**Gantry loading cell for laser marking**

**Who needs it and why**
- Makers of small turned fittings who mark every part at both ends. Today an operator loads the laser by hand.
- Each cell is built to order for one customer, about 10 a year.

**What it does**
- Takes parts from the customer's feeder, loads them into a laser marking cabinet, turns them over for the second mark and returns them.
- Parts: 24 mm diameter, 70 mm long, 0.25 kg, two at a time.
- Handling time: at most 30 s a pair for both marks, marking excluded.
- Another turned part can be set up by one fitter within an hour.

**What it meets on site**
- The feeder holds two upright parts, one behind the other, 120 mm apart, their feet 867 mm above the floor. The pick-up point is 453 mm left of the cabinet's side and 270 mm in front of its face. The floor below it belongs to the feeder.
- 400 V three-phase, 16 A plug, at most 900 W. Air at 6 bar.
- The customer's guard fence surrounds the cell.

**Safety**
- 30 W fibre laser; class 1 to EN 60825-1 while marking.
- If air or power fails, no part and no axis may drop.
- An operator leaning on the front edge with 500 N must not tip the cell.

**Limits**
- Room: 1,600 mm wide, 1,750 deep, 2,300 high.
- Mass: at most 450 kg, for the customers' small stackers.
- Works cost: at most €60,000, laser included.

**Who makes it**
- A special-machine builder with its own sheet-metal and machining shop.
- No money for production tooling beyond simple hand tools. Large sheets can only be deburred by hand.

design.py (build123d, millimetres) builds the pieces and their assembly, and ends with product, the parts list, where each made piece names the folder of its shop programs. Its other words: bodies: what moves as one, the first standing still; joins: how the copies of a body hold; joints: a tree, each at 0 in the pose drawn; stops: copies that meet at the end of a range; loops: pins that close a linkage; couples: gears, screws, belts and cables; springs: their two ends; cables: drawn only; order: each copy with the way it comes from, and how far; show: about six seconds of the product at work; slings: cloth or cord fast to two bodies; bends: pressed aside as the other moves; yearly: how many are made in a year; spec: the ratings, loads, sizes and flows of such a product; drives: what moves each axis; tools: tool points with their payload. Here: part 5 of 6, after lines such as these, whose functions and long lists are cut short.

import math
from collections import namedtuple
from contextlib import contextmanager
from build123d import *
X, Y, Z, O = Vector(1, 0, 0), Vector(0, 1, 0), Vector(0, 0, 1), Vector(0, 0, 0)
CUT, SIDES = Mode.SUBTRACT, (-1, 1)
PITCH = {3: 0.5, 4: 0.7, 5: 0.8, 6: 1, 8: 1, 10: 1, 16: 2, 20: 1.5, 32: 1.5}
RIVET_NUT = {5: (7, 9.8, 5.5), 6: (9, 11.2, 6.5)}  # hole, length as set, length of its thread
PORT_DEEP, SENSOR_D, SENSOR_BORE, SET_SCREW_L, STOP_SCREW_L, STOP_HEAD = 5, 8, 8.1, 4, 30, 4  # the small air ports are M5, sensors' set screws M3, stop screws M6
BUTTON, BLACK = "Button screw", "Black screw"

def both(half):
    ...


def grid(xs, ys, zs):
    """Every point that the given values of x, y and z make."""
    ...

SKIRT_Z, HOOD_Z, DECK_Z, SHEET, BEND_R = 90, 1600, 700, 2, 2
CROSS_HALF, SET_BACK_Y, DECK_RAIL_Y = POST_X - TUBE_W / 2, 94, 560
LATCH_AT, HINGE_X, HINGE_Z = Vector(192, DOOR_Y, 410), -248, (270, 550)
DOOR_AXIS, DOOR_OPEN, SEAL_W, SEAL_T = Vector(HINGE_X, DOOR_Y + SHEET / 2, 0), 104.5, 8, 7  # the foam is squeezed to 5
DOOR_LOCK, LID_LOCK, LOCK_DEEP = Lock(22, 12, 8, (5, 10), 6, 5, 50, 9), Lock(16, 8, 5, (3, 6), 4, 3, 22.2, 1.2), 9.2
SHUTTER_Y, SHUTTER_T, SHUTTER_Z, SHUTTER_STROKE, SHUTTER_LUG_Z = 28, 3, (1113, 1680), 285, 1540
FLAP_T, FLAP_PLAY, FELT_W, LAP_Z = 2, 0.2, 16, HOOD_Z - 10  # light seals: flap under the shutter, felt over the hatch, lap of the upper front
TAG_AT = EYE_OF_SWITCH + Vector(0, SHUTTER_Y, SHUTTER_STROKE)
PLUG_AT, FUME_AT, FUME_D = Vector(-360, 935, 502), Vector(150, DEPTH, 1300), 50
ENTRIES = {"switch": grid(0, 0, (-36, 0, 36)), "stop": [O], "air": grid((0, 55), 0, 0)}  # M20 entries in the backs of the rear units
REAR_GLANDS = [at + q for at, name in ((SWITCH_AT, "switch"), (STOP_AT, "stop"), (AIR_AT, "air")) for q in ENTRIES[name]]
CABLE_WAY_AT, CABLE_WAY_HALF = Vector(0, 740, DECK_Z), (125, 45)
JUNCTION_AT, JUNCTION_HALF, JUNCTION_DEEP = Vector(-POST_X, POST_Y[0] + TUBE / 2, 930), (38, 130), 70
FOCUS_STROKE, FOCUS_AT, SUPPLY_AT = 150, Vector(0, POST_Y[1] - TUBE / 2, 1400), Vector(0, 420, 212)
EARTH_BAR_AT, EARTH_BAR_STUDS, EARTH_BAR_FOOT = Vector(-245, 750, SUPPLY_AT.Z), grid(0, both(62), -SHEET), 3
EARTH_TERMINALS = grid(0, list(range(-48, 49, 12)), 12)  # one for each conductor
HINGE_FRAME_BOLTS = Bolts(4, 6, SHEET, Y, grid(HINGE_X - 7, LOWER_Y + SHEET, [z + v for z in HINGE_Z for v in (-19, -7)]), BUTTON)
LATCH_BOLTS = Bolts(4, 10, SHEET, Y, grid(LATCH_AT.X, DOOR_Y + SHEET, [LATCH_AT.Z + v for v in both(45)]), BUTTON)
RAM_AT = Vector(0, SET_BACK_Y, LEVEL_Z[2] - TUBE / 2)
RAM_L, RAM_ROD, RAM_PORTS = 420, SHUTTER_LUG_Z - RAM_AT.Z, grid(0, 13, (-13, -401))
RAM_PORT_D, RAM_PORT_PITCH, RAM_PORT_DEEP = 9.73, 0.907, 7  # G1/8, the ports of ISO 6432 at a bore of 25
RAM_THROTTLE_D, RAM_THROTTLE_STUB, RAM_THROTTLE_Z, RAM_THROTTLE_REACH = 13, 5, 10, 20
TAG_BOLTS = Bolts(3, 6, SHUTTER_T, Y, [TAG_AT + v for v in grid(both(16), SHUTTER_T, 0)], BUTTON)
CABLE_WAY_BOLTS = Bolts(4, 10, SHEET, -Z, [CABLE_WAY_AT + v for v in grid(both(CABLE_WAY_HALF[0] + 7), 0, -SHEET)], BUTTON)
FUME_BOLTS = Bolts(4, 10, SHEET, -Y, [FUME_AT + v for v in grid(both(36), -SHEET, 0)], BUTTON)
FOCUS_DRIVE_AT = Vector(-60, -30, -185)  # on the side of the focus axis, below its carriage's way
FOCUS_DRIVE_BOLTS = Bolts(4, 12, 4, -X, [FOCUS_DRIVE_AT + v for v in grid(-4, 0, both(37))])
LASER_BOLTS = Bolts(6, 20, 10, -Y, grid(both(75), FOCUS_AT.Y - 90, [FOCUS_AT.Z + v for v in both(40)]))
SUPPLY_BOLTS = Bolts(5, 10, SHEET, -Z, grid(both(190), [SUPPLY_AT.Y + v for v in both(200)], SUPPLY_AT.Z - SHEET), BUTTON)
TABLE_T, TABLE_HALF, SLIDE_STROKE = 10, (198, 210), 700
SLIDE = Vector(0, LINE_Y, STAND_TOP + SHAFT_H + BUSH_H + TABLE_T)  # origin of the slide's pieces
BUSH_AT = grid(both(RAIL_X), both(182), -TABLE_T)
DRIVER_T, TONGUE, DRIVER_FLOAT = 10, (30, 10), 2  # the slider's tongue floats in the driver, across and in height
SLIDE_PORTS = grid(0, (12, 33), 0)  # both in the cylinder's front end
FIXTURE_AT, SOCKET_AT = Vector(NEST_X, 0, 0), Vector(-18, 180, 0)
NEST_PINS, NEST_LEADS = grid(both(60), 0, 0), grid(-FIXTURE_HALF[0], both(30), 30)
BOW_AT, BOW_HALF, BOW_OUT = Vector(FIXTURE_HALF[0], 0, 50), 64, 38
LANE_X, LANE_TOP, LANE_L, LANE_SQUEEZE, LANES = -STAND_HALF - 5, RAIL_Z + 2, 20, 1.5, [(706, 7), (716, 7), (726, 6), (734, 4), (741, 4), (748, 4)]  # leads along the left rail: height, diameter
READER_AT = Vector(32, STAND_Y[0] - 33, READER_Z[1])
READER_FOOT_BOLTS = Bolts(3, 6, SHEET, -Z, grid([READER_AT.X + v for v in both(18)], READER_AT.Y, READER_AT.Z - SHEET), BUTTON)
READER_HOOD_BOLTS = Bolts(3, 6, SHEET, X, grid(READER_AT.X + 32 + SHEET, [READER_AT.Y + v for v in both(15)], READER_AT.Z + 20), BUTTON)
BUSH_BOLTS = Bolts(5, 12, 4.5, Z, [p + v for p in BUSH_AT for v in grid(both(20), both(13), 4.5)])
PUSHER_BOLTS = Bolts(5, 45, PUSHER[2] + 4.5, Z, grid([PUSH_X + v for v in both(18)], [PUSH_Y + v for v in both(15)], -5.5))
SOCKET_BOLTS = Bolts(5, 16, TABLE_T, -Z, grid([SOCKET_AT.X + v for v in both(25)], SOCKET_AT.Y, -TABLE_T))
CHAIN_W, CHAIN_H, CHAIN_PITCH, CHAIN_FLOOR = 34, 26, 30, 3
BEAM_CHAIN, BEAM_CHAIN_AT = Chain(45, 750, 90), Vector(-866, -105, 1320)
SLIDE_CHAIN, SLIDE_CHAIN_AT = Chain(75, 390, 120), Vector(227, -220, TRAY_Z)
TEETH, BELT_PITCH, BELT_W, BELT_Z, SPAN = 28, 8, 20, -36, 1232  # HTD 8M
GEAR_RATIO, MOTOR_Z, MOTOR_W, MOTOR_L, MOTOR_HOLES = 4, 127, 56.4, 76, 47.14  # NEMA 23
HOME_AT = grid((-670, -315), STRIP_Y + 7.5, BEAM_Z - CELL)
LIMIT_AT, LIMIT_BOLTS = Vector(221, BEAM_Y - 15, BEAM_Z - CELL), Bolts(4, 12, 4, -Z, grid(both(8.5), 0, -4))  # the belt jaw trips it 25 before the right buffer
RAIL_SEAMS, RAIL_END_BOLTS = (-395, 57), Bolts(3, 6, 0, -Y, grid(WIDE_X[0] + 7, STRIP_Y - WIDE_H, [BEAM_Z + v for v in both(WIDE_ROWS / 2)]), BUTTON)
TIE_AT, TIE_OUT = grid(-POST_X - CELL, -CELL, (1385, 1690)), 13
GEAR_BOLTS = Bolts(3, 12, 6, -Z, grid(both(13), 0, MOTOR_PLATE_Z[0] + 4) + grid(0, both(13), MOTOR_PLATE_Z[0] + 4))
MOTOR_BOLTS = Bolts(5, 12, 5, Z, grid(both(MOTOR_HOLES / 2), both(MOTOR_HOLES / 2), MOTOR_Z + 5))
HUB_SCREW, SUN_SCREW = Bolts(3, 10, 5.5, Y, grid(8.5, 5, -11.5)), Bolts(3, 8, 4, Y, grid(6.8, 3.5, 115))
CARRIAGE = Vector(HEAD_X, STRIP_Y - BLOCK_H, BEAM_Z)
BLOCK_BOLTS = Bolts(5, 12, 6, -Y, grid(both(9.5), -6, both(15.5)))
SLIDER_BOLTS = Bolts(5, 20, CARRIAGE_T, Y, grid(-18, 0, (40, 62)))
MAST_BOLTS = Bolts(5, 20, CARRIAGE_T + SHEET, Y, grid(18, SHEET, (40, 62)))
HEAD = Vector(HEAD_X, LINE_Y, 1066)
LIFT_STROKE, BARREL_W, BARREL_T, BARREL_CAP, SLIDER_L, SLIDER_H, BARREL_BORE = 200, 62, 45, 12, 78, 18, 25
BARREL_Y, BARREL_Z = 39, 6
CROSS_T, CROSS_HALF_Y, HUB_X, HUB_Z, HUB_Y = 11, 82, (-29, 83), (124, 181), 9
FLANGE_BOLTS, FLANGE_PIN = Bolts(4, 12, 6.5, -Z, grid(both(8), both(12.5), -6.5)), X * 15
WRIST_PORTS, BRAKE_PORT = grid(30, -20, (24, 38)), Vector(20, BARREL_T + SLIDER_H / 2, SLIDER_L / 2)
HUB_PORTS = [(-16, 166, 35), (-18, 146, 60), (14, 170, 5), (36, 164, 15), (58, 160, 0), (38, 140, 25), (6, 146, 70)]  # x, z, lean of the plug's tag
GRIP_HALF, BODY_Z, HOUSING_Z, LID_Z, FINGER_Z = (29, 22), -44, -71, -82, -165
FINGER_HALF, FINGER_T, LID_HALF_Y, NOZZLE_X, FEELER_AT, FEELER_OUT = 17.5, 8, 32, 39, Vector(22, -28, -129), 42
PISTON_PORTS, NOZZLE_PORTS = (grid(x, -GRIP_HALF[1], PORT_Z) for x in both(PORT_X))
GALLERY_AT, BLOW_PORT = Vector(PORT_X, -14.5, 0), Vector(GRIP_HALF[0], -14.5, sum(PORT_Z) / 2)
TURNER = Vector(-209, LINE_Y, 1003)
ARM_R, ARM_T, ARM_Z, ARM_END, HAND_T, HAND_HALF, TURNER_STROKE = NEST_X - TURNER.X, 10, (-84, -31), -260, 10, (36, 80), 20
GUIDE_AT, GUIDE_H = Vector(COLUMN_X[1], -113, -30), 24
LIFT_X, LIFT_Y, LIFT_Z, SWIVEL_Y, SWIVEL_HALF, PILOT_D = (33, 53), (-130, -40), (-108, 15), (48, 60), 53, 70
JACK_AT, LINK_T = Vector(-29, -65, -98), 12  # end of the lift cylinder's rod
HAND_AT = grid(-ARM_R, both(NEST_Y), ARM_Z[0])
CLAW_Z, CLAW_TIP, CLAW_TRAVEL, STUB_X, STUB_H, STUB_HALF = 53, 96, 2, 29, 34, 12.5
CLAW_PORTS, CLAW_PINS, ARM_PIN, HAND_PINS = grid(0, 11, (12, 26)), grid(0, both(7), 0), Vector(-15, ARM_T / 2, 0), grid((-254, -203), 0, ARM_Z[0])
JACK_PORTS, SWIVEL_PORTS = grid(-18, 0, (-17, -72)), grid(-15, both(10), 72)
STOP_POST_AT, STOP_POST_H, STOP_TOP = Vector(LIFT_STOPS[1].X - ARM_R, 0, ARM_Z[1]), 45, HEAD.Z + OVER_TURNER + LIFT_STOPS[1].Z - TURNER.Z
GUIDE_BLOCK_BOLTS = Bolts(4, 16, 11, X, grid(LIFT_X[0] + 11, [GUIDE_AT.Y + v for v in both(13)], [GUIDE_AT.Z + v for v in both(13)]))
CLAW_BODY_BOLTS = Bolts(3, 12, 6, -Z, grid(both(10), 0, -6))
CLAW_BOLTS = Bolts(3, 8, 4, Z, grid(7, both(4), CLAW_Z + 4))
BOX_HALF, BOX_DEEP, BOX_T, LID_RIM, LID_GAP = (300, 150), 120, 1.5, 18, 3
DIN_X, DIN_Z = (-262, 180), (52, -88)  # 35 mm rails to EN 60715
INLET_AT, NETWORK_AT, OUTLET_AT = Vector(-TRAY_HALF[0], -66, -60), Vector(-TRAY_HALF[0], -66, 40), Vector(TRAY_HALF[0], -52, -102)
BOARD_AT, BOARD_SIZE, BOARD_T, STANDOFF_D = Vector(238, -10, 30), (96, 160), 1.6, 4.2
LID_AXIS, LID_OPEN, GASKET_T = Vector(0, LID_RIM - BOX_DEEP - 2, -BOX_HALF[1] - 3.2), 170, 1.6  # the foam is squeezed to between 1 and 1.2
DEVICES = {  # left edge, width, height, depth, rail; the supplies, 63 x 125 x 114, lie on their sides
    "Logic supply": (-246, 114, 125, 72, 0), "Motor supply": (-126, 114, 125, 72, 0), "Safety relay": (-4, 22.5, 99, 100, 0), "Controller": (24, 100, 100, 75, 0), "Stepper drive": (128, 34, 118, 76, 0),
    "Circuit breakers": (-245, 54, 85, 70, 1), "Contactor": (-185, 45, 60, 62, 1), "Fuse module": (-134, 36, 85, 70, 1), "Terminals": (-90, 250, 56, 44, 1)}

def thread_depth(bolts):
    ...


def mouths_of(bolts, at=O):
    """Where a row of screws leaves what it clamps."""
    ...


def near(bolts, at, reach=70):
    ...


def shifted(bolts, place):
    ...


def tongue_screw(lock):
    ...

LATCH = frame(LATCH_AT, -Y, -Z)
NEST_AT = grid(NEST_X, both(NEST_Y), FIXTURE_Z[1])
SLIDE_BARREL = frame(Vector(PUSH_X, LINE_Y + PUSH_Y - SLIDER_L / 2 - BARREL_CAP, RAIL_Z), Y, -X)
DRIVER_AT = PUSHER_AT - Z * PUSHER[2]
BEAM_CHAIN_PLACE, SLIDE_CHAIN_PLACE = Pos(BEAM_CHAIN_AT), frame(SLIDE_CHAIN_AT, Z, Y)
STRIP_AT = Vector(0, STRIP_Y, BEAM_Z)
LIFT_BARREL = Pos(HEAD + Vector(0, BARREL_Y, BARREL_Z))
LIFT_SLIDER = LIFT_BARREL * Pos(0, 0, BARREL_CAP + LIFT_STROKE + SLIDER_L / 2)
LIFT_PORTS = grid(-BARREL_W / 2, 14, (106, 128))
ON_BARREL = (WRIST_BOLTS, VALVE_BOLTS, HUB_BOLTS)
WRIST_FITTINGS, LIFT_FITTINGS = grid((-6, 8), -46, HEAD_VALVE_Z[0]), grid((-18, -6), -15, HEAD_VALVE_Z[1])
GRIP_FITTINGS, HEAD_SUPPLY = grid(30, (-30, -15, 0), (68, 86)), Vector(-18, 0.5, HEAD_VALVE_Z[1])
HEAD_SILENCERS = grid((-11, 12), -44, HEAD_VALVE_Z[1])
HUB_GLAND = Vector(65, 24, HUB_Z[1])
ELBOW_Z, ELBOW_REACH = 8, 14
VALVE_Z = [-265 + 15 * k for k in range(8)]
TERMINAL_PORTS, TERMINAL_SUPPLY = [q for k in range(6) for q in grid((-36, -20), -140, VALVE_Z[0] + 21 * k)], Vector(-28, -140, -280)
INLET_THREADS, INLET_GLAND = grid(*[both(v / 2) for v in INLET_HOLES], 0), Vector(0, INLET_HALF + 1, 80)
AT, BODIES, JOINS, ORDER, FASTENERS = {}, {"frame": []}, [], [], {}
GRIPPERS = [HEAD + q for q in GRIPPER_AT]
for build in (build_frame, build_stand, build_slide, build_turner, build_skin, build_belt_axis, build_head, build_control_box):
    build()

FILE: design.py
# ======================================================================== what each piece is
LIGHT, DARK, STEEL, ALU, BLACK_ALU, BLACK_PLASTIC = "#c9cac4 paint", "#3a3d40 paint", "steel", "aluminium", "#1c1d1f paint", "black plastic"
GREY, BLUE, GREEN, YELLOW, RED = "#8b8e90 paint", "#1f6fd0 plastic", "#1e9468 plastic", "#d9b93a plastic", "#b5202a plastic"
SHEET_STEEL, PLATE = "steel DC01", "aluminium 6061-T6"
MADE = [
    ("mild steel S235", DARK, "Left post, Right post, Rear post, Side rail, Cross rail, Foot plate, Shutter lug"),
    (SHEET_STEEL, LIGHT, "Left wall, Right wall, Lower front, Service cover, Control box, Box lid, Box strap"),
    (SHEET_STEEL, DARK, "Left hood, Right hood, Back panel, Roof, Upper front, Upper cover, Front plate, Button panel, Door, Shutter, Deck, Floor, Lining, Baffle, Left baffle, Right baffle, Cord hook, Cable cover, Chain tray, Tow bracket"),
    ("stainless steel 304", "stainless steel", "Reader bracket, Reader hood, Chain mast, Hose bracket"),
    ("acrylic", "#15170f plastic", "Door pane"),
    ("rubber EPDM", "black rubber", "Shutter flap, Cable seal, Slot plug"),
    ("acetal (POM)", BLACK_PLASTIC, "Left guide, Right guide"),
    ("aluminium 6063-T6", ALU, "Left stand rail, Right stand rail, Leg, Tie, Deep tie, Upright, Beam, Outrigger"),
    (PLATE, ALU, "Damper holder, Table, Pusher, Fixture base, Name strip, Rail strip, Drive plate, Bearing bridge, Motor plate, Bridge spacer, Motor spacer, Idler plate, Tension block, Thrust block, Carriage plate, Belt clamp, Belt jaw"),
    (PLATE, ALU, "Cross plate, Stop block, Gripper body, Sealing flange, Lever housing, Gripper lid, Nozzle holder, Feeler holder"),
    (PLATE, ALU, "Column, Rest plate, Shield, Lift plate, Lift link, Swivel plate, Arm, Hand plate, Claw, Sensor stub, Sensor bar, Eye bracket"),
    (PLATE, "#1c1d1f anodised", "Fixture block, Nest plate, Finger"),
    ("stainless steel 303", "stainless steel", "Nest, Pulley shaft, Idler axle"),
    ("stainless steel 420", "stainless steel", "Piston"),
    ("steel C45", "blackened steel", "Lever, Jaw"),
    ("spring steel", STEEL, "Gripper spring"),
    ("FR4", "green plastic", "Valve board"),
]
PIECES = {name: {"folder": name.lower().replace(" ", "_"), "material": material, "finish": finish} for material, finish, names in MADE for name in names.split(", ")}
for name in ("Left wall", "Right wall"):
    PIECES[name]["inside"] = DARK
for name, bolts in FASTENERS.items():
    PIECES[name] = {"bought": f"{'ISO7380' if bolts.head == BUTTON else 'ISO4762'} M{bolts.d}x{bolts.length}", "finish": "blackened steel" if bolts.head == BLACK else "zinc steel"}
for name, standard in {"Clinch nut": "CLINCH M3", "Nut M4": "ISO4032 M4", "Nut M5": "ISO4032 M5", "Lock nut M4": "ISO10511 M4", "Lock nut M5": "ISO7040 M5", "Nut M8": "ISO4035 M8x1", "Nut M16": "ISO4035 M16", "Standoff": "STANDOFF M3x10", "Dowel": "ISO2338 6x30", "Lever pin": "ISO2338 4x20",
                       "Magnet": "MAGNET 6x3", "Piston ring": "ORING 28x2", "Rod ring": "ORING 7x1.5", "Bearing inner ring": "BEARING 6000", "Bearing outer ring": "BEARING 6000",
                       "Locating pin": "ISO2338 4x10", "Gallery plug": "ISO4026 M4x4", "Stop screw": "ISO4017 M6x30", "Nut M6": "ISO4032 M6"}.items():
    PIECES[name] = {"bought": standard}
for name, length, finish in (("Stud", 12, LIGHT), ("Dark stud", 12, DARK), ("Long stud", 20, DARK)):  # their flush heads are coated with their sheets
    PIECES[name] = {"bought": f"STUD M5x{length}", "finish": finish}


def thread(d, mouths, way, depth, male=False, pitch=None):
    return [{"male": male, "d": d, "pitch": pitch or PITCH[d], "from": list(p), "to": list(p + way * depth)} for p in mouths]


def tapped_for(bolts, at=O, through=0):
    return thread(bolts.d, mouths_of(bolts, at), -bolts.way, through or thread_depth(bolts))


def port_threads(mouths, way):
    return thread(5, mouths, way, PORT_DEEP)


def buy(what, *parts):
    """Each part of the unit: name, material, finish, grams, and its threads if it has any."""
    for name, material, finish, grams, *threads in parts:
        PIECES[name] = {"bought": what, "material": material, "finish": finish, "grams": grams, **({"threads": sum(threads, [])} if threads else {})}


def rear_threads(name):
    return thread(4, grid(both(24), 0, 0), Y, 10) + thread(20, ENTRIES[name], Y, 10)


def spindle_thread(lock):
    return tapped_for(tongue_screw(lock), through=lock.screw[1] + 2)


M5_STUB = thread(5, [O], -Z, 4, male=True)
for d, (_, length, threaded) in RIVET_NUT.items():
    buy(f"blind rivet nut M{d}, small countersunk head, for walls of 1 to 3, steel", (f"Rivet nut M{d}", "zinc steel", "zinc steel", {5: 1.6, 6: 3.4}[d], thread(d, [Z * (threaded - length)], -Z, threaded)))
for d in (4, 5, 6):
    buy(f"T-slot nut for profile, slot 6, M{d}, with spring ball, steel", (f"Slot nut M{d}", "mild steel", "zinc steel", 6, thread(d, [Z * 0.9], -Z, 5.9)))
buy("levelling foot M16 x 100, base 84, 10 kN", ("Foot stud", STEEL, "zinc steel", 210, thread(16, [Z * 42], Z, 93, male=True)), ("Foot base", "PA6-GF30", BLACK_PLASTIC, 110))
buy("19 inch supply and controller of the fibre laser, 230 V 350 W, with fan", ("Laser supply", STEEL, GREY, 19000, tapped_for(SUPPLY_BOLTS, SUPPLY_AT)))
buy("fibre marking head 30 W with scanner and F-theta lens", ("Laser head", ALU, BLACK_ALU, 9000))
buy("linear table, 150 stroke, lead screw 16 x 4 with 2 A stepper motor, spring-applied brake 48 V and limit switches", ("Focus axis", ALU, ALU, 6500, tapped_for(FOCUS_DRIVE_BOLTS)), ("Focus carriage", ALU, ALU, 1400, tapped_for(LASER_BOLTS, FOCUS_AT)))
buy("stepper driver module 48 V 3 A, with step and direction inputs and brake output", ("Focus drive", ALU, BLACK_ALU, 120))
buy(f"air cylinder ISO 6432, bore 25, stroke {SHUTTER_STROKE}, with adjustable end cushioning for 1.5 J, rear flange, self-aligning rod coupler and two reed switches",
    ("Shutter cylinder", "stainless steel", "stainless steel", 480, thread(RAM_PORT_D, RAM_PORTS, -Y, RAM_PORT_DEEP, pitch=RAM_PORT_PITCH)), ("Shutter rod", "stainless steel", "stainless steel", 380, thread(10, [Z * RAM_ROD], -Z, 20, True, 1.25)))
buy("one-way throttle G1/8 x 4", ("Shutter throttle", "zinc", "#55585a paint", 20, thread(RAM_PORT_D, [O], -Z, RAM_THROTTLE_STUB, True, RAM_PORT_PITCH)))
buy(f"self-adhesive felt strip {FELT_W} x {SHUTTER_Y - SHEET}, black", ("Hatch felt", "felt", BLACK_PLASTIC, 40))
buy("self-locking hexagon nut M10 x 1.25", ("Rod nut", STEEL, "zinc steel", 10, thread(10, [O], Z, 8.4, pitch=1.25)))
buy("coded safety switch 24 V, two channels, 10 mm range", ("Interlock", "PA6", BLACK_PLASTIC, 90))
buy("coded tag for the safety switch, flat, for mounting on steel", ("Shutter tag", "PA6", BLACK_PLASTIC, 6, tapped_for(TAG_BOLTS, TAG_AT, through=4)))
buy("coded safety switch 24 V, two channels, 12 mm range, flat", ("Cover switch", "PA6", BLACK_PLASTIC, 20))
buy("coded tag for the flat safety switch", ("Cover tag", "PA6", BLACK_PLASTIC, 14))
buy("keyhole button M5, neck 8, head 12, with a conical nose", ("Cover button", STEEL, "zinc steel", 8, thread(5, [O], Z, 12)))
buy("brush cable entry 250 x 90", ("Cable way", "PA6", BLACK_PLASTIC, 110, tapped_for(CABLE_WAY_BOLTS, CABLE_WAY_AT, through=12)))
buy(f"hose elbow DN {FUME_D} with flange", ("Fume port", "ABS", BLACK_PLASTIC, 90, tapped_for(FUME_BOLTS, FUME_AT, through=10)))
buy(f"self-adhesive foam strip {SEAL_W} x {SEAL_T}, soft", ("Door seal", "foam", BLACK_PLASTIC, 10))
buy(f"self-adhesive foam strip {SEAL_W} x {GASKET_T}, soft", ("Lid gasket", "foam", BLACK_PLASTIC, 3))
buy("terminal box 76 x 260 x 70 with cable entries, 48 terminals and Ethernet I/O coupler 24 V: two ports, RS-232, 24 inputs, step and direction output", ("Junction box", "PC", "#9b9e9f plastic", 980))
buy("earth bar with nine screw terminals for 6 mm2", ("Earth bar", "brass", "brass", 140))
buy("toothed lock washer DIN 6798 A, M5", ("Lock washer", STEEL, "zinc steel", 0.2))
buy("crimp ring terminal DIN 46237, M5, for 2.5 mm2", ("Earth lug", "copper", "tin", 1.2))
buy("rubber grommet for a 16 hole", ("Small grommet", "rubber", "#b9bab4 plastic", 4))
buy("rubber grommet for a 22 hole", ("Large grommet", "rubber", "#b9bab4 plastic", 7))
buy("blind rubber grommet for a 22 hole", ("Blanking plug", "rubber", BLACK_PLASTIC, 4))
buy("recessed pocket grip 46 x 100, 36 deep, closed, snap-in for sheet of 1.5", ("Handle", "PA6", BLACK_PLASTIC, 28))
buy(f"bridge handle, {2 * BOW_HALF} centres", ("Fixture handle", "PA6", BLACK_PLASTIC, 32))
buy("rest pad DIN 6321 A, 10 x 6, hardened and ground", ("Anvil", STEEL, "blackened steel", 6))
buy("set screw with nylon tip M3 x 4", ("Set screw", STEEL, "blackened steel", 0.2, thread(3, [O], -Z, SET_SCREW_L, male=True)))
buy(f"male-female hexagon standoff M6 x {STOP_POST_H} + 10, steel", ("Stop post", STEEL, "zinc steel", 29, thread(6, [O], -Z, 10, male=True), thread(6, [Z * STOP_POST_H], -Z, 16)))
buy("cable tie 4 wide on a self-adhesive base", ("Cable tie", "PA6", BLACK_PLASTIC, 1))
buy("self-adhesive rubber edge trim for sheet of 3, 56 long", ("Hook edging", "rubber EPDM", "black rubber", 2))
buy("cabinet hinge, 50 long: screw-on leaf, weld-on wing", ("Door hinge", "mild steel", STEEL, 24, tapped_for(near(HINGE_FRAME_BOLTS, DOOR_AXIS + Z * HINGE_Z[0]), DOOR_AXIS + Z * HINGE_Z[0], through=5)), ("Door hinge wing", "mild steel", STEEL, 9))
buy("quarter-turn handle latch with detent and lock barrel", ("Door latch", "PA6-GF30", BLACK_PLASTIC, 80, tapped_for(shifted(LATCH_BOLTS, LATCH.inverse()))), ("Latch barrel", "zinc", "chrome", 14),
    ("Latch handle", "zinc", BLACK_ALU, 75, spindle_thread(DOOR_LOCK)))
buy("tongue 50 x 5 for the handle latch, square 8", ("Latch tongue", "steel C45", "zinc steel", 22))
buy("emergency stop station, two break contacts, 24 V 3 A", ("Stop box", "PC", YELLOW, 130, rear_threads("stop")), ("Stop button", "PC", RED, 30))
buy("main switch with circuit breaker C10, three poles, 400 V, in a box", ("Main switch", "PC", "#9b9e9f plastic", 280, rear_threads("switch")))
buy("air service unit G1/4: filter, regulator 6 bar, gauge, soft-start and dump valve 24 V 2 W, pressure switch", ("Air unit", ALU, GREY, 900, rear_threads("air")))
buy("plug IEC 60309, 400 V 16 A, five poles", ("Mains plug", "PA6", "#c8c8c2 plastic", 120), ("Plug sleeve", "PA6", RED, 50))
buy("cable gland M20 x 1.5", ("Gland", "PA6", "#c8c8c2 plastic", 12, thread(20, [O], -Z, 9, male=True)))
buy("cable gland M32 x 1.5, for two cables", ("Inlet gland", "PA6", "#c8c8c2 plastic", 28, thread(32, [O], -Z, 9, male=True)))
buy("lock nut M20 x 1.5", ("Gland locknut", "PA6", "#c8c8c2 plastic", 2, thread(20, [O], Z, 6)))
buy("end cap for profile 60 x 60", ("Beam cap", "PA6", BLACK_PLASTIC, 16))
buy("floor cap for profile 60 x 60", ("Leg cap", "PA6", BLACK_PLASTIC, 30))
buy("end cap for profile 60 x 120", ("Rail cap", "PA6", BLACK_PLASTIC, 32))
buy("linear guide, shaft 16, 1150 long, on its support; two open linear sets of the European series, 53 wide, 22 high, holes 40 x 26, with wipers", ("Slide shaft", STEEL, STEEL, 2950), ("Slide bush", ALU, ALU, 150, tapped_for(near(BUSH_BOLTS, BUSH_AT[0]), BUSH_AT[0])), ("Bush wiper", "NBR", BLACK_PLASTIC, 1))
buy(f"rodless air cylinder without guide, bore 25, stroke {SLIDE_STROKE}, with floating driver and two reed switches", ("Slide cylinder", ALU, ALU, 3600, port_threads(SLIDE_PORTS, Z)), ("Slide piston", ALU, ALU, 320),
    ("Slide driver", STEEL, "blackened steel", 160, tapped_for(PUSHER_BOLTS, DRIVER_AT, through=DRIVER_T)))
buy("shock absorber M10 x 1 with stop collar, 6 J", ("Damper", STEEL, "blackened steel", 60, thread(10, [-Z * 12], Z, 20, male=True)))

buy("code reader 24 V 3 W", ("Reader", ALU, "#26282a paint", 170, tapped_for(READER_FOOT_BOLTS, READER_AT), tapped_for(READER_HOOD_BOLTS, READER_AT)), ("Reader window", "glass", "#202830 plastic", 3))
buy("multipole connector size 10B, 10 A, with base, hood and gland", ("Socket base", ALU, GREY, 260, tapped_for(SOCKET_BOLTS, SOCKET_AT)), ("Socket hood", ALU, GREY, 190), ("Socket gland", "PA6", "#c8c8c2 plastic", 9))
buy("inductive sensor, smooth barrel 8, 24 V 15 mA, long, 4 mm on all metals", ("Sensor", "stainless steel", "stainless steel", 18), ("Sensor cap", "PBT", YELLOW, 1))
buy("inductive sensor M8 x 1, 24 V 15 mA, short", ("Nest sensor", "stainless steel", "stainless steel", 9, thread(8, [O], -Z, 30, male=True)))
buy(f"energy chain 26 x 20, R {SLIDE_CHAIN.radius}, with end links", ("Slide chain", "PA6", BLACK_PLASTIC, 240))
buy(f"energy chain 26 x 20, R {BEAM_CHAIN.radius}, with end links", ("Beam chain", "PA6", BLACK_PLASTIC, 330))
buy("angle bracket 30 x 60 for profile", ("Beam angle", "zinc", "#2b2d2f paint", 92))
buy("cover cap for the angle bracket 30 x 60", ("Angle cover", "PA6", "#2b2d2f plastic", 3))
buy("wide linear guide, size 21, 1000 long, with ball carriage", ("Wide rail", STEEL, "stainless steel", 2900, tapped_for(RAIL_END_BOLTS, STRIP_AT)), ("Wide block", STEEL, "stainless steel", 200, thread(5, [q + Y * 6 for q in BLOCK_BOLTS.seats], Y, 7)))
buy("rail plug for M4", ("Rail plug", "POM", GREEN, 0.1))
buy("end stop 11 x 8 with spigot, steel with a polyurethane jacket", ("Buffer", STEEL, "#9b9e9f plastic", 5))
buy("inductive home switch 24 V 10 mA, flat, 4 mm on all metals", ("Home switch", "PBT", "#e4e4e0 plastic", 12))
buy("inductive limit switch 24 V 10 mA, break contact, block, 4 mm on all metals", ("Limit switch", "PBT", "#b9bab4 plastic", 14))
buy("cable duct 28 x 22, self-adhesive", ("Duct", "PVC", "#d8d8d4 plastic", 95))
buy(f"timing belt HTD 8M, {BELT_W} wide, polyurethane with steel cords", ("Belt", "TPU", "#c4c2b0 plastic", 290))
PIECES["Belt"]["flexible"] = True
buy(f"timing pulley HTD 8M, {TEETH} teeth, flanged, bore 12 with keyway", ("Drive pulley", ALU, ALU, 250))
buy(f"timing idler HTD 8M, {TEETH} teeth, flanged, bore 26", ("Idler pulley", ALU, ALU, 210))
buy("parallel key DIN 6885 A 4 x 4 x 20", ("Key", "steel C45", STEEL, 2.4))
buy("washer ISO 7093, M5", ("Axle washer", STEEL, "zinc steel", 1.5))
buy("jaw coupling 25 x 34, clamping hubs, bores 10, 9 N m", ("Coupling hub", ALU, ALU, 15, tapped_for(HUB_SCREW, through=10)), ("Coupling spider", "TPU", RED, 3))
buy(f"planetary gearbox {GEAR_RATIO}:1, size 36, 9 N m, for NEMA 23", ("Gearbox", STEEL, "blackened steel", 170, tapped_for(GEAR_BOLTS)), ("Gearbox flange", ALU, ALU, 190, tapped_for(MOTOR_BOLTS)), ("Gearbox output", STEEL, STEEL, 80), ("Gearbox input", STEEL, STEEL, 50, tapped_for(SUN_SCREW, through=10)))
buy("stepper motor NEMA 23, 1.9 N m, 48 V 4.2 A, with encoder of 1000 lines", ("Motor", STEEL, "#17181a paint", 800), ("Motor rotor", STEEL, STEEL, 330), ("Motor plug", "PA6", BLACK_PLASTIC, 4))
buy(f"guided rodless air cylinder, bore 25, stroke {LIFT_STROKE}, with spring-applied brake of 320 N, end cushioning and position sensor",
    ("Lift barrel", ALU, ALU, 1350, *[tapped_for(bolts, Vector(0, BARREL_Y, BARREL_Z)) for bolts in ON_BARREL], port_threads(LIFT_PORTS, X)),
    ("Lift slider", ALU, ALU, 520, *[tapped_for(shifted(bolts, LIFT_SLIDER.inverse() * Pos(CARRIAGE))) for bolts in (SLIDER_BOLTS, MAST_BOLTS)], port_threads([BRAKE_PORT], -Z)))
buy("pneumatic rotary actuator, 180 degrees, 1.1 N m at 6 bar, with ball bearings, shock absorbers for 0.25 J and two switches", ("Wrist", ALU, "#5d6366 paint", 560, port_threads(WRIST_PORTS, -X)),
    ("Wrist shaft", STEEL, STEEL, 190, tapped_for(FLANGE_BOLTS, through=7)))
buy("valve island: one 5/3 solenoid valve with closed centre, three 5/2, one 2/2 with two outlets, six coils 24 V 1 W",
    ("Head valves", ALU, ALU, 300, port_threads(WRIST_FITTINGS, Z), port_threads(LIFT_FITTINGS + HEAD_SILENCERS, -Z), port_threads(GRIP_FITTINGS, -X)), ("Head coils", "PBT", BLACK_PLASTIC, 70))
buy("magnetic position switch M5, teachable, 24 V 10 mA", ("Grip switch", "stainless steel", "stainless steel", 5, thread(5, [O], -Z, 8, male=True)))
buy("silencer M5", ("Silencer", "brass", "brass", 2, M5_STUB))
buy("sensor and valve distributor M8, six ports of four poles and one of eight, 24 V 4 A", ("Hub", "PBT", BLACK_PLASTIC, 190, thread(8, [Vector(x, HUB_Y, z) for x, z, _ in HUB_PORTS], Y, 7), thread(20, [HUB_GLAND], -Z, 10)))
buy("plug M8 x 1, four poles, with tag holder", ("Hub plug", "PA6", "#c9cbc8 plastic", 6, thread(8, [O], -Z, 6, male=True)))
buy("plug M8 x 1, eight poles, with tag holder", ("Coil plug", "PA6", "#c9cbc8 plastic", 6, thread(8, [O], -Z, 6, male=True)))
buy("push-in fitting M5 x 4", ("Fitting", "brass", "nickel", 4, M5_STUB), ("Fitting collar", "POM", BLUE, 0.2))
buy("push-in elbow M5 x 4", ("Elbow", "PBT", "#2a2c2e plastic", 4, M5_STUB), ("Elbow collar", "POM", BLUE, 0.2))
buy("one-way throttle M5 x 4", ("Throttle", "zinc", "#55585a paint", 9, M5_STUB), ("Throttle collar", "POM", BLUE, 0.2), ("Throttle knob", "brass", "nickel", 2))
buy("blow nozzle M5, 54 long", ("Nozzle", "stainless steel", "stainless steel", 16, thread(5, [O], Z, 5, male=True)), ("Nozzle tip", "POM", BLACK_PLASTIC, 1))
buy("linear guide, size 15, 120 long, with short ball carriage", ("Turner rail", STEEL, STEEL, 170), ("Turner block", STEEL, STEEL, 120, tapped_for(GUIDE_BLOCK_BOLTS, GUIDE_AT, through=6)), ("Turner wiper", "POM", GREEN, 5))
buy(f"compact air cylinder, bore 20, stroke {TURNER_STROKE}, with reed switches", ("Turner cylinder", ALU, ALU, 190, port_threads(JACK_PORTS, X)), ("Turner rod", "stainless steel", "stainless steel", 45, thread(6, [O], -Z, 11)))
buy("pneumatic swivel actuator, size 32, 180 degrees, 10 N m at 6 bar, with shock absorbers for 1 J and two switches", ("Swivel", ALU, ALU, 1250, thread(5, grid(both(38), both(38), 0), Z, 12), port_threads(SWIVEL_PORTS, -Z)),
    ("Swivel shaft", STEEL, STEEL, 520, thread(4, grid(both(10), both(10), ARM_T / 2 - SWIVEL_Y[1]), Z, 8)))
buy("parallel gripper: air cylinder with rack and pinion and a closing spring, 70 N a jaw, 20 N without air, stroke 4 a jaw", ("Claw body", ALU, ALU, 60, tapped_for(CLAW_BODY_BOLTS), port_threads(CLAW_PORTS, -Y)),
    ("Claw band", "POM", BLUE, 2), ("Claw guide", STEEL, "blackened steel", 25), ("Claw jaw", STEEL, "blackened steel", 18, tapped_for(CLAW_BOLTS, through=6)))
buy("inductive sensor 24 V 10 mA, block, 4 mm on all metals, with bracket", ("Arm sensor", "PBT", BLACK_PLASTIC, 12))
buy("diffuse light sensor M10 x 1, 24 V 20 mA", ("Table eye", "stainless steel", "stainless steel", 35, thread(10, [O], -Z, 60, male=True)))
buy("valve terminal: three 5/3 solenoid valves with pilot-operated check valves, two 5/2, eight coils 24 V 1 W, distributor for twelve sensors",
    ("Manifold", ALU, ALU, 430, port_threads(TERMINAL_PORTS, Y)), ("Valve", ALU, "#9a9d9e paint", 40), ("Valve coil", "PBT", BLACK_PLASTIC, 18))
buy("quarter-turn lock with detent, double bit", ("Lid lock", "PA6-GF30", "#c9cac4 plastic", 10, thread(16, [O], -Z, 9, True, 1)), ("Lock insert", "zinc", "chrome", 6, spindle_thread(LID_LOCK)))
buy("panel nut M16 x 1", ("Lock ring", "zinc", "zinc steel", 5, thread(16, [O], -Z, 5, pitch=1)))
buy("tongue 22 x 3 for the quarter-turn lock, square 5", ("Lock tongue", "steel C45", "zinc steel", 5))
buy("torque hinge 2.5 N m: weld-on wing with pin, screw-on leaf with friction clips", ("Lid hinge", "mild steel", LIGHT, 36), ("Lid hinge wing", "mild steel", LIGHT, 12))
buy("vent hood with filter mat, 120 x 76", ("Vent hood", "ABS", "#c9cac4 plastic", 60, thread(4, grid(both(48), 0, 0), Z, 8)))
buy("multipole connector size 24B with base, hood and modular insert: three poles 400 V 16 A and earth, 34 poles 50 V 10 A", ("Inlet base", ALU, GREY, 240, thread(4, INLET_THREADS, Z, 8)),
    ("Inlet hood", ALU, GREY, 340, thread(32, [INLET_GLAND], -Y, 10)))
buy("panel socket RJ45 with cap", ("Network socket", "PA6", "#2f9a4a plastic", 15, thread(4, grid(0, both(14), 0), Z, 8)))
buy("motor outlet, 48 V 6 A, in a surface box", ("Outlet box", "PC", "#d4d5d0 plastic", 160, thread(4, grid(0, both(24), 0), X, 8)))
buy("mounting rail 35 x 7.5 EN 60715", ("DIN rail", STEEL, "zinc steel", 150))
for name, what, finish, grams in [
        ("Circuit breakers", "three circuit breakers 230 V C6", "#dcdcd8 plastic", 360), ("Contactor", "safety contactor, coil 24 V 4 W, 9 A, mirror contacts", "#55585a plastic", 290),
        ("Logic supply", "rail power supply 230 V to 24 V 10 A, 63 x 125 x 114, on a side bracket", ALU, 1000), ("Motor supply", "rail power supply 230 V to 48 V 5 A, 63 x 125 x 114, on a side bracket", ALU, 1000),
        ("Fuse module", "electronic fuse module 24 V, six channels, each set to 1 or 2 A", "#9b9e9f plastic", 130),
        ("Safety relay", "safety relay 24 V, two channels, three contacts 6 A", YELLOW, 190), ("Controller", "programmable controller 24 V 0.5 A, 32 inputs, 24 outputs, pulse output, Ethernet", "#55585a plastic", 480),
        ("Stepper drive", "closed-loop stepper drive 48 V 5.6 A", BLACK_PLASTIC, 280), ("Terminals", "row of terminal blocks 2.5 mm2, with earth terminals and a fuse terminal 2 A", "#9b9e9f plastic", 420)]:
    buy(what + ", with clip for a 35 mm rail", (name, "PC", finish, grams))


# ======================================================================== cables and air tubes
# Earth: cord > main switch > earth bar, with a terminal each for frame, back, both walls, door, deck, service cover and beam; beam > motor; box terminals > box and lid.
# Mains, 400 V three-phase 16 A: plug > cord > main switch with its breaker > laser supply (230 V 2 A), and, in a cable of its own, > inlet > circuit breakers > both rail supplies.
# 48 V 5 A: motor supply > contactor > stepper drive (5.6 A in the windings) > outlet > motor lead (4.2 A); the encoder's lead comes back the same way;
#     contactor > fuse terminal 2 A > control cable > junction box > focus drive > focus motor (2 A) and its brake, which closes when this rail drops.
# 24 V 10 A: logic supply > fuse module, six channels of 1 or 2 A: controller (0.5 A); safety relay, contactor coil and dump valve (0.4 A); valve board (14 coils, 0.7 A);
#     head's hub (0.1 A); beam's switches and interlock (0.1 A); junction box with coupler, reader and sensors (0.6 A).
# Control cable, 25 x 0.5 mm2, junction box to inlet: 24 V (2), 48 V (2), the terminal's eight coils and their plus (9), stop chain (4), dump valve (2), laser enable (4), spare (2).
# Head cable, 18 x 0.25 mm2, outlet to hub: 24 V (2), six coils and their plus (7), feelers, grip switches and wrist switches (2 each), lift sensor, spare (2).
# Network: controller > coupler in the junction box > laser supply. The coupler steps the focus drive, and has the reader and 19 inputs: the end switches of slide, shutter,
#     turner lift, swing and focus (2 each), claws (4), nests (2), arm sensor, table eye and pressure switch. No axis starts until those in its way report their ends.
# The belt axis has two home switches and a limit switch, wired through the outlet to the controller. Off the left switch it homes to the left; on it, to the right.
# Stop button and cover switch, two channels in series > safety relay > contactor (both steppers), dump valve and laser enable. The shutter's interlock lies in the laser enable too.
# Head, belt and slide are open: the cell works inside its user's guard fence, whose gate is wired to the safety relay
# Air, 6 bar: air unit > valve terminal (slide, shutter, turner lift, swing, claws), > beam chain > head valves (lift, wrist, grippers, nozzles), and > beam chain > lift brake.
#     After a stop the dump valve fills the lines at 1 bar a second up to 3 bar, so that the vented actuators creep to their ends.
CABLES = []
JACKET, SLATE, AIR, CLEAR_TUBE, WRAP, ORANGE, NETWORK, EARTH = (f"{colour} plastic" for colour in ("#17181a", "#74787b", "#1f78dc", "#c9cccf", "#9fb2d6", "#e0641e", "#12876c", "green and yellow"))
FITTING_OUT, ELBOW_OUT = 15, ELBOW_REACH + 2  # from a port, and from an elbow's axis, to where the tube leaves the collar


def on(body, origin, *points):
    """Points of a cable's way: x, y, z and, where the cable is held, its heading."""
    return [(body, origin + Vector(*p[:3]), Vector(p[3]).normalized() if len(p) > 3 else None) for p in points]


def fixed(*points):
    return on("frame", O, *points)


def back(way):
    return [(body, p, heading and -heading) for body, p, heading in way[::-1]]


def aside(way, offset):
    return [(body, p + Vector(offset), heading) for body, p, heading in way]


def from_fitting(body, port, way):
    return [(body, port + way * FITTING_OUT, way)]


def to_elbow(body, port, way, leaves):
    return [(body, port + way * ELBOW_Z + leaves * ELBOW_OUT, -leaves)]


def to_junction(x, z):
    return fixed((x, JUNCTION_AT.Y + JUNCTION_DEEP, z, -Y))


def cable(d, finish, *stretches):
    """A smooth line through the stretches' points."""
    bodies, points, held = zip(*sum(stretches, []))
    runs = [(b - a).normalized() for a, b in zip(points, points[1:])]
    headings = [heading or (a + b).normalized() for heading, a, b in zip(held, runs[:1] + runs, runs + runs[-1:])]
    CABLES.append({"d": d, "finish": finish, "through": [[body, list(p), list(h)] for body, p, h in zip(bodies, points, headings)]})


def in_chain(chain, place, body, y):
    """From the chain's fixed end round its bend to its moving end."""
    r, h, along = chain.radius, CHAIN_H / 2, place.x_axis.direction
    bend = [(-r * math.sin(a), y, h + r - r * math.cos(a)) for a in (k * math.pi / 4 for k in range(1, 4))]
    runs = [((chain.lower, y, h), -along), ((chain.lower - 30, y, h), -along), ((0, y, h), -along), *[(p, None) for p in bend], ((0, y, h + 2 * r), along), ((chain.upper, y, h + 2 * r), along)]
    return [("frame" if k < 2 else body, (place * Pos(p)).position, heading) for k, (p, heading) in enumerate(runs)]


def from_rear(at):
    """Out of a unit on the back, through its gland."""
    return on("frame", at, (0, 10, 0, -Y), (0, -38, 0, -Y))


# Mains cord, coiled on its hook, and the cabinet's inside
CORD_GLAND, LASER_GLAND, BOX_GLAND, STOP_GLAND, DUMP_GLAND, AIR_GLAND = REAR_GLANDS
COIL = [(-300 + (135 - 3 * (k // 8)) * math.cos(k * math.pi / 4), 918 + 1.9 * k, 645 + (130 + 4 * (k // 8)) * math.sin(k * math.pi / 4)) for k in range(19)]
cable(13, JACKET, from_rear(CORD_GLAND), fixed((-135, 805, 1330), (-190, 780, 1230), (-200, 760, 900), (-100, 740, 760), (-95, 740, 640), (-185, 770, 410), (-200, 850, 330, Y), (-200, 940, 330, Y), (-185, 985, 385), (-165, 940, 520),
                                              *COIL, (-348, 956, 776), (-372, 955, 740), (-372, 950, 660), (-361, 937, 550)), on("plug", PLUG_AT, (0, 0, 0, -Z)))
cable(9, SLATE, aside(from_rear(LASER_GLAND), -X * 2), fixed((-130, 790, 1365), (-165, 760, 1100), (-160, 750, 900), (-70, 740, 740), (-70, 735, 620), (-100, 725, 400), (-100, 700, 325), (-100, 660, 310, -Y)))
cable(12, JACKET, fixed((60, 660, 310, Y), (60, 715, 335), (60, 740, 450), (60, 740, 740), (130, 720, 1000), (170, 680, 1400), (120, 650, 1620)), on("laser", FOCUS_AT, (15, -190, 170), (0, -190, 55, -Z)))
cable(6.5, SLATE, from_rear(STOP_GLAND), fixed((-20, 843, 1400), (-70, 845, 1400), (-105, 810, 1395), (-230, 500, 1265), (-295, 220, 1060)), to_junction(-295, 1040))
cable(6.5, JACKET, from_rear(DUMP_GLAND), fixed((90, 825, 940), (-220, 770, 1020), (-325, 400, 1015)), to_junction(-335, 1010))
cable(4, SLATE, fixed((-358, 140, 1172, -Z), (-352, 156, 1100), (-348, 152, 1055)), to_junction(-345, 1040))
DOWN_TO_SUPPLY = fixed((-310, 420, 900), (-230, 700, 820), (-40, 745, 760), (-10, 745, 620), (-10, 725, 350), (-10, 660, 300, -Y))
cable(6, SLATE, back(to_junction(-335, 980)), DOWN_TO_SUPPLY)  # laser enable
cable(6, NETWORK, back(to_junction(-315, 980)), aside(DOWN_TO_SUPPLY, X * 15))
FOCUS_PLUGS = [FOCUS_AT + FOCUS_DRIVE_AT + q for q in grid(-24, 0, both(15))]
cable(6, SLATE, back(to_junction(-315, 1010)), fixed((-300, 420, 1040), (-240, 760, 1170), (-130, 808, 1200), (*FOCUS_PLUGS[0], X)))
cable(6, JACKET, fixed((*FOCUS_PLUGS[1], -X), (-106, 812, 1256), (-100, 825, 1320), (-95, 825, 1600), (-75, 805, 1695), (-28, 800, 1715, X)))  # motor, brake and limit switches

# Up the left pillar, through its ties, to the control box: control cable, mains and network
UP_PILLAR = fixed((-315, 66, 1113, -Y), (-315, -12, 1113, -Y), (-323, -44, 1148), (-348, -38, 1220), *[(*(q - X * TIE_OUT), Z) for q in TIE_AT])
TO_INLET = fixed((-369, -42, 1740), (-388, -78, 1772), (-408, -108, 1768), (-406, -125, 1732), (-382, -129, 1700), (-367, -129, 1662, -Z), (-367, -129, 1616, -Z))
cable(10, SLATE, fixed((-319, 104, 1060, Z)), aside(UP_PILLAR, (0, 4, 4)), aside(TO_INLET, X * 3.6))
cable(7, JACKET, from_rear(BOX_GLAND), fixed((-130, 780, 1420), (-240, 500, 1250), (-312, 160, 1115)), aside(UP_PILLAR, (-3.5, -4, -4)), aside(TO_INLET, X * -5))
cable(6, NETWORK, fixed((-300, 104, 1060, Z), (-305, 96, 1098)), aside(UP_PILLAR, (3.5, -4, -4)), fixed((-364, -50, 1735), (-380, -85, 1764), (-402, -112, 1774), (-416, -130, 1750), (-402, -140, 1718), (-372, -140, 1700), (-335, -131, 1662), (-301, -129, 1655, X)))

# Through the left grommet and over the beam: the head's air, the brake's air and the beam's earth
OVER_BEAM = fixed((-340, 66, 1157, -Y), (-340, -8, 1157, -Y), (-349, -28, 1172), (-368, -42, 1215), (-366, -50, 1260), (-361, -50, 1315), (-360, -74, 1346), (-336, -98, 1360), (-295, -99, 1358))
TO_PILLAR = fixed((100, 770, 940), (-230, 690, 1040), (-310, 220, 1150))
INTO_CHAIN = fixed((-170, -100, 1360), (-112, -105, 1374, X), (-90, -105, 1353, -Z))
EARTHS = [on("door", O, (-197, 60, 590, -X), (-214, 74, 582), (-212, 110, 540)) + fixed((-240, 150, 400), (-250, 400, 240), (-255, 650, 280)),
          on("cover", O, (-361, 683, 560, -Y), (-348, 640, 530)) + fixed((-325, 540, 420), (-320, 560, 300), (-290, 660, 330)),  # long enough to set the cover down
          fixed((-359, 763, 580, -Y), (-350, 742, 570), (-300, 728, 400)),
          fixed((-272, -75, 1323, -X), (-282, -76, 1335), (-283, -86, 1352), (-302, -99, 1357)) + back(aside(OVER_BEAM[:-1], (-1, -4, -4))) + fixed((-335, 200, 1140), (-240, 640, 900), (-110, 720, 760), (-115, 720, 620)),
          aside(from_rear(LASER_GLAND), X * 5) + fixed((-118, 790, 1360), (-150, 790, 1100), (-85, 765, 760), (-85, 765, 620)),
          fixed((-207, 780, 695, -X), (-230, 778, 680), (-245, 765, 500)),
          fixed((-237, 835, 668, -X), (-258, 826, 655), (-260, 785, 500)),
          fixed((359, 763, 580, -Y), (350, 742, 570), (250, 800, 300), (-150, 810, 290)),
          fixed((-147, 895, 260, -X), (-175, 880, 270))]
for way, clamp in zip(EARTHS, EARTH_TERMINALS):
    cable(3.5, EARTH, way, on("frame", EARTH_BAR_AT + clamp, (0, 0, 50), (0, 0, -5, -Z)))

# From the outlet along the beam, and down to the head
TO_HUB = on("carriage", CARRIAGE, (95, 48, 133), (137, 25, 133), (162, -10, 116), (166, -31, 78), (165, -34, 40, -Z))
HOSE = on("carriage", CARRIAGE, (165, -34, -9, -Z), (184, -34, -56), (196, -34, -108), (180, -34, -150), (146, -36, -161)) + on("lift", HEAD, (111, 72, 82), (87, 68, 124), (75, 62, 183))
cable(15, WRAP, HOSE)
cable(6, AIR, aside(from_rear(AIR_GLAND), (-3.2, 0, 2)), TO_PILLAR, aside(OVER_BEAM, (-1, 2.5, 2.5)), aside(INTO_CHAIN, Y * -8), in_chain(BEAM_CHAIN, BEAM_CHAIN_PLACE, "carriage", -8), aside(TO_HUB, X * -3), HOSE,
      on("lift", HEAD, (66, 54, 227), (50, 34, 248), (26, 26, 244), (6, 16, 220), (-4, 4, 186), (-6, 3, 142), (*(HEAD_SUPPLY + Z * 4), -Z)))
cable(4, JACKET, aside(from_rear(AIR_GLAND), Z * -4), aside(TO_PILLAR, Z * -8), aside(OVER_BEAM, (3.2, -1.5, -1.5)), INTO_CHAIN, in_chain(BEAM_CHAIN, BEAM_CHAIN_PLACE, "carriage", -1),
      on("carriage", CARRIAGE, (62, 42, 132), (72, 22, 122), (72, 0, 102), (62, -16, 84)), to_elbow("carriage", (LIFT_SLIDER * Pos(BRAKE_PORT)).position, Z, X))  # lifts the brake
TO_OUTLET = fixed((325, -110, 1331, X), (358, -92, 1331, (0.5, 1, 0)), (362, -72, 1356), (350, -100, 1400), (343, -115, 1451, Z))  # out through a slot of the duct
cable(7, JACKET, back(TO_OUTLET), fixed((-60, -100, 1333, -X)), in_chain(BEAM_CHAIN, BEAM_CHAIN_PLACE, "carriage", 7), aside(TO_HUB, X * 3), HOSE,
      on("lift", HEAD, (72, 72, 226), (68, 49, 250, -Y), (65, 24, 222, -Z), (65, 24, 171, -Z)))
cable(5, SLATE, fixed((34, -6, 1436, -Z), (34, -12, 1400), (34, -36, 1355), (33, -70, 1333), (33, -91, 1331, -Y), (55, -108, 1333, X)), aside(TO_OUTLET, (0, -2, 5)))  # interlock
for k, way in enumerate([fixed((q.X + 25, q.Y, q.Z - 5, X), (q.X + 55, -116, 1257, X), (150, -116, 1257, X), (176, -92, 1256)) for q in HOME_AT] + [fixed((LIMIT_AT.X - 14, LIMIT_AT.Y, 1252, -X), (188, -90, 1254))]):
    cable(3, SLATE, way, aside(fixed((182, -64, 1255), (183, -53, 1270), (183, -53, 1310), (183, -68, 1327), (183, -91, 1327, -Y), (205, -110, 1326, X)), X * 3 * (k - 1)), aside(TO_OUTLET, (3 * k - 3, 0, -5)))
cable(6, JACKET, fixed((334, -115, 1451, -Z), (340, -113, 1425), (358, -102, 1406), (385, -75, 1398), (440, -48, 1398), (472, -72, 1410), (478, -96, 1434), (464, -118, 1455), (441, -121, 1458, -X)))
cable(4, SLATE, fixed((353, -115, 1451, -Z), (360, -113, 1426), (376, -112, 1424), (388, -117, 1446), (405, -122, 1458), (423, -121, 1458, X)))
cable(3.5, EARTH, fixed((405, -116, 1394), (394, -124, 1384), (393, -124, 1362), (385, -98, 1354), (366, -72, 1344), (366, -73, 1328), (381, -75, 1323, X)))


# On the head
def from_hub(k):
    x, z, _ = HUB_PORTS[k]
    return on("lift", HEAD, (x, HUB_Y - 25, z, -Y))


cable(5, JACKET, on("lift", HEAD, (-82, -44, 80, -X), (-106, -44, 72), (-118, -36, 50), (-106, -16, 44), (-90, -10, 80), (-62, -26, 120), (-30, -42, 156)), back(from_hub(0)))  # coils
cable(4, JACKET, from_hub(4), on("lift", HEAD, (60, -30, 176), (62, -14, 212), (58, 8, 246), (42, 24, 260), (20, 39, 262, Y)))  # lift sensor
cable(6, JACKET, on("lift", HEAD, (-30, 25, 48, -X), (-56, 28, 66), (-64, 12, 98), (-86, -16, 90), (-108, -38, 53), (-101, -62, 22), (-62, -100, 6), (-6, -118, 4), (50, -104, 12), (78, -72, 52), (64, -52, 99), (44, -42, 130)), back(from_hub(5)))  # wrist switches
cable(2.5, SLATE, on("lift", HEAD, (-80, -75, 21), (-96, -64, 51), (-112, -56, 59), (-122, -55, 42), (-108, -60, 25), (-84, -74, 18)))
for k, (fitting, port) in enumerate(zip(LIFT_FITTINGS, LIFT_PORTS)):
    cable(4, AIR, from_fitting("lift", HEAD + fitting, Z), on("lift", HEAD, (-30, -15, 120 + 6 * k), (-58, -12, 120 + 6 * k), (-80, -4, 136 + 8 * k), (-66, 4, 154 + 10 * k), (-44, 12, 130 + 20 * k)),
          to_elbow("lift", (LIFT_BARREL * Pos(port)).position, -X, -Y))
for k, (fitting, port) in enumerate(zip(WRIST_FITTINGS, WRIST_PORTS)):
    cable(4, AIR, from_fitting("lift", HEAD + fitting, -Z), aside(on("lift", HEAD, (-20, -48, 30), (-38, -50, 42), (-28, -57, 58), (0, -61, 44), (28, -60, 27)), (6 * k, -4 * k, 5 * k)), to_elbow("lift", HEAD + port, X, -Y))

# Every tube and lead of the grippers lies in one sleeve. Its loop is free between its two ties: it is 280 long, and they are 180 apart at the most, and 105 after the wrist's half turn
SLEEVE = on("lift", HEAD, (68, -58, 72), (58, -92, 20, (-0.5, -0.5, -0.5))) + on("wrist", HEAD, (-82, -26, 14, (-0.1, 1, -0.4)), (-82, 0, -14, -Z))
cable(14, JACKET, SLEEVE)
FROM_VALVES = iter(from_fitting("lift", HEAD + q, X) + on("lift", HEAD, (60, q.Y - 14, q.Z + 4)) for q in GRIP_FITTINGS)
for k, (s, q) in enumerate(zip(SIDES, GRIPPERS)):
    tube_colour = (CLEAR_TUBE, AIR)[k]
    for port in PISTON_PORTS:
        cable(4, tube_colour, next(FROM_VALVES), SLEEVE, on("wrist", q, *[[(-74, 36, -28), (-62, -10, port.Z - 8)], [(-74, -52, port.Z - 2)]][k]), to_elbow("wrist", q + port, -Y, -X))
    cable(4, AIR, next(FROM_VALVES), SLEEVE, on("wrist", HEAD, (-62, -14, -36), (-30, -18, -38 - 5 * k), (14, -19, -38 - 5 * k), (35, -14 + 18 * s, -36)), to_elbow("wrist", q + BLOW_PORT, X, -s * Y))
    ACROSS = on("wrist", q, (49, -16, -13), (48, 12, -13), (24, 30, -14), (-30, 28, -22), (-64, 12, -46), (-72, 3, -64))
    for port, way, side in zip(NOZZLE_PORTS, (ACROSS, on("wrist", q, (56, -26, -40), (72, -12, -58))), SIDES):
        cable(4, CLEAR_TUBE, back(to_elbow("wrist", q + port, -Y, X)), way, to_elbow("wrist", q + Vector(side * NOZZLE_X, 0, LID_Z), Z, side * X))
    x, z, _ = HUB_PORTS[2 + k]
    cable(3, JACKET, from_hub(2 + k), on("lift", HEAD, (x + 8, -34, z - 14), (52, -48, 108)), SLEEVE, on("wrist", q, (-66, (6, -40)[k], -36), (-36, -30, -46), (4, -29, -48), (22, -28, -68, -Z), (22, -28, -99, -Z)))  # feeler
cable(4, JACKET, from_hub(1), on("lift", HEAD, (-8, -34, 132), (44, -48, 106)), SLEEVE, on("wrist", HEAD, (-72, -20, -28), (-60, -50, -12), (-35, -60, -5.5, X)))  # grip switches

cable(5, ORANGE, from_hub(6), on("lift", HEAD, (18, -42, 134), (48, -56, 104)), aside(SLEEVE, (-4, -7, 4)), on("wrist", HEAD, (-76, 14, -30), (-66, 46, -16), (-35, 60, -5.5, X)))


# Valve terminal, stand and turning station
def from_terminal(k):
    return from_fitting("frame", TURNER + TERMINAL_PORTS[k], -Y)


def along_rail(k):
    """From under the terminal, past the column and through the cable seal, into the cabinet."""
    x, z = -228 - 6 * k, LANES[k][0]
    return fixed((x, -340, 700), (-227, -250, z, Y), (-227, -160, z, Y), (LANE_X, -60, z, Y), (LANE_X, 60, z, Y), (-222, 130, z + 20))


for k in range(2):  # the coils' cable and the sensors' cable
    cable(7, JACKET, on("frame", TURNER, (-20 - 14 * k, -130, -288, -Z), (-20 - 14 * k, -105, -314)), along_rail(k), fixed((-275 - 20 * k, 190, 800)), to_junction(-300 - 20 * k, 830))
for z in VALVE_Z:
    cable(3, JACKET, on("frame", TURNER, (-85, -150, z, -Y), (-72, -166, z - 8), (-54, -166, z - 28), (-46, -150, -302), (-40, -122, -304), (-40, -108, -288, Z)))
cable(6, AIR, on("frame", TURNER, (*(TERMINAL_SUPPLY - Y * 4), -Y), (-30, -168, -300), (-31, -142, -324)), along_rail(2), fixed((-225, 400, 745), (-225, 660, 750), (-150, 740, 800), (130, 780, 870)), back(aside(from_rear(AIR_GLAND), (3.2, 0, 2))))
cable(4, JACKET, fixed((22, -516, 864), (32, -520, 842), (14, -514, 817), (10, -512, 786), (-12, -506, 774), (-45, -498, 775, -X), (-105, -498, 775, -X), (-140, -504, 773), (-200, -506, 745), (-240, -480, 705), (-256, -420, 690)), along_rail(5), fixed((-290, 190, 830)), to_junction(-340, 850))  # reader
UNDER_RAIL = fixed((-215, -424, 684), (-160, -418, 686), (-110, -414, 705), (-80, -410, 755))
for k, z in enumerate((0, 6)):
    x, port = TERMINAL_PORTS[k].X, (SLIDE_BARREL * Pos(SLIDE_PORTS[k])).position
    cable(4, AIR, from_terminal(k), on("frame", TURNER, (x, -174, -284), (x + 4, -168, -310)), aside(UNDER_RAIL, Z * -z), fixed((-35, -394, port.Z)), to_elbow("frame", port, -Y, -X))  # slide
    cable(3, JACKET, on("frame", TURNER, (-18, -104 - z, -288, -Z), (-12, -122, -316)), aside(UNDER_RAIL[1:], (0, 6, -z)), fixed((-30, -375, 780 + z), (9, -362, 780 + z, X)))  # its switches; both leads leave the barrel here
    port = RAM_AT + RAM_PORTS[k]
    cable(4, AIR, from_terminal(2 + k), on("frame", TURNER, (x - 4, -182, -270), (-37 - z, -172, -318), (-37 - z, -125, -326)), along_rail(3 + k), aside(fixed((-240, 160, 900), (-240, 150, 1450)), X * z), fixed((-110, 120, port.Z - 25)), on("frame", port, (-RAM_THROTTLE_REACH, RAM_THROTTLE_Z, 0, X)))  # shutter
    cable(3, JACKET, fixed((-13, SET_BACK_Y, port.Z + 30 * (2 * k - 1), -X), (-110, 108, port.Z - 45)), aside(fixed((-252, 150, 1450), (-280, 170, 1000)), X * -z), to_junction(-295 - 10 * k, 950))  # its switches
    cable(4, AIR, from_terminal(6 + k), aside(on("frame", TURNER, (-46, -184, -230), (-78, -172, -280), (-110, -130, -280), (-114, -105, -236), (-104, -70, -192), (-98, -30, -151)), X * -z),
          aside(on("turner lift", TURNER, (-109, 0, -125), (-112, 60, -86), (-95, 115, -35)), X * -z), to_elbow("turner lift", TURNER + Vector(-15, SWIVEL_Y[1] + 72, 20 * k - 10), Y, -X))  # swing
    cable(3, JACKET, on("frame", TURNER, (-40, -96, -230 + z, Y), (-60, -70, -222 + z), (-88, -40, -160)), aside(on("turner lift", TURNER, (-99, 0, -125), (-98, 60, -86), (-82, 92, -36), (-57, 95, -8, X)), Z * z))  # its switches
    cable(3, JACKET, on("frame", TURNER, (-22 - z, -96, -215, Y), (-22 - z, -72, -204), (-22 - z, -65, -178, Z)))  # the turner lift's switches
for k, (port, leaves, way) in enumerate(zip(JACK_PORTS, (Z, -Z), ([(-38, -180, -200), (-40, -172, -140), (-50, -120, -84), (-54, -84, -74)], [(-26, -188, -250), (-46, -166, -312), (-58, -110, -306), (-56, -70, -250)]))):
    cable(4, AIR, from_terminal(4 + k), on("frame", TURNER, *way), to_elbow("frame", TURNER + JACK_AT + port, -X, leaves))
cable(3, JACKET, on("turner lift", TURNER, (-2, -33, 30, -Y), (-20, -48, 32), (-42, -56, 12), (-48, -76, -30)), on("frame", TURNER, (-40, -98, -100), (-40, -102, -137, -Z)))
cable(4, JACKET, on("turner lift", TURNER, (75, -118, 20, Z), (62, -122, 42), (28, -140, 38), (-6, -154, -10)), on("frame", TURNER, (-22, -148, -80), (-18, -134, -137, -Z)))

# The claws' tubes and leads make a free loop between the column and their tie on the arm: 470 and 390 long, for the 305 at most that it spans with the arm lifted and swung over
TUBE_LOOP = on("frame", TURNER, (-22, -150, -120), (-20, -124, -50), (-46, -116, 4), (-82, -110, -23), (-96, -104, -77), (-66, -102, -118), (-36, -96, -88, (-0.2, 0.3, 1)))
LEAD_LOOP = on("frame", TURNER, (-32, -122, -137, Z), (-30, -134, -70), (-54, -132, -38), (-85, -128, -75), (-70, -118, -124), (-46, -100, -92, (-0.2, 0.3, 1)))
ON_ARM = on("arm", TURNER, (-68, -42, -72, (-1, 0.7, 0.3)), (-112, -16, -56))
for k, q in enumerate(HAND_AT):
    to_claw = on("arm", TURNER, *[[(-165, -28, -54)], [(-148, -14, -52), (-160, 6, -54), (-168, 50, -56)]][k])
    for n, port in enumerate(CLAW_PORTS):
        offset = (-3 * n, -4 * k, 3 * n - 3 * k)
        cable(4, (CLEAR_TUBE, AIR)[n], from_terminal(8 + 2 * k + n), on("frame", TURNER, (-34 + 12 * n, -176, -162 + 18 * k)), aside(TUBE_LOOP + ON_ARM, offset), aside(to_claw, Z * (6 * n - 3)), to_elbow("arm", TURNER + q + port, Y, X))
    for n, x in enumerate((q.X + STUB_X, q.X - STUB_X)):
        under_hand = [(-155, -18, -82), (-185, -24, -106), *[(-240, -28, -110)] * n, *[(x + 4, 26, -112)] * k]
        cable(3, JACKET, aside(LEAD_LOOP, (3 * n, -3 * k, 0)), aside(ON_ARM, (0, -3 * k, 3 * n - 10)), on("arm", TURNER, *under_hand, (x, q.Y, -94, Z), (x, q.Y, -64, Z)))

# Through the second chain to the fixture
SOCKET_LOOP = on("slide", SLIDE, (170, 178, 28), (140, 178, 50), (134, 180, 100), (121, 180, 143), (88, 180, 160), (62, 180, 152), (40, 180, 145))
cable(12, WRAP, SOCKET_LOOP)
cable(8, SLATE, back(to_junction(-335, 920)), fixed((-300, 320, 880), (-245, 620, 800), (-190, 690, 750), (0, 700, 740), (190, 690, 750), (228, 620, 780), (227, 260, 811)),
      in_chain(SLIDE_CHAIN, SLIDE_CHAIN_PLACE, "slide", 0), on("slide", SLIDE, (222, 198, 72), (198, 196, 36)), SOCKET_LOOP)
for q, hole in zip(NEST_AT, NEST_LEADS):
    cable(3, JACKET, on("slide", SLIDE, (q.X, q.Y, 31.5, -Z), (q.X - 12, q.Y * 0.9, 18), (-26, hole.Y, hole.Z, -X), (-51, hole.Y, hole.Z, -X), (-68, hole.Y + 20, 26), (-74, 150, 25), (-70, 174, 25), (-55, 180, 25, X)))


# In the control box
def terminal(name, row, k):
    """Terminal k from the left in a device's upper (1) or lower (-1) row."""
    left, wide, high, deep, rail = DEVICES[name]
    return Vector(left + wide / 2 + 7.5 * (k - (wide // 7.5 - 1) / 2), 14 - BOX_T - deep, DIN_Z[rail] + row * (high / 2 - 6)), -Y


def on_board(x, z):
    return BOARD_AT + Vector(x, -6, z), -Y


INLET, OUTLET, WIRE_Y = (INLET_AT, X), (OUTLET_AT, -X), -108  # the wires run in front of the devices
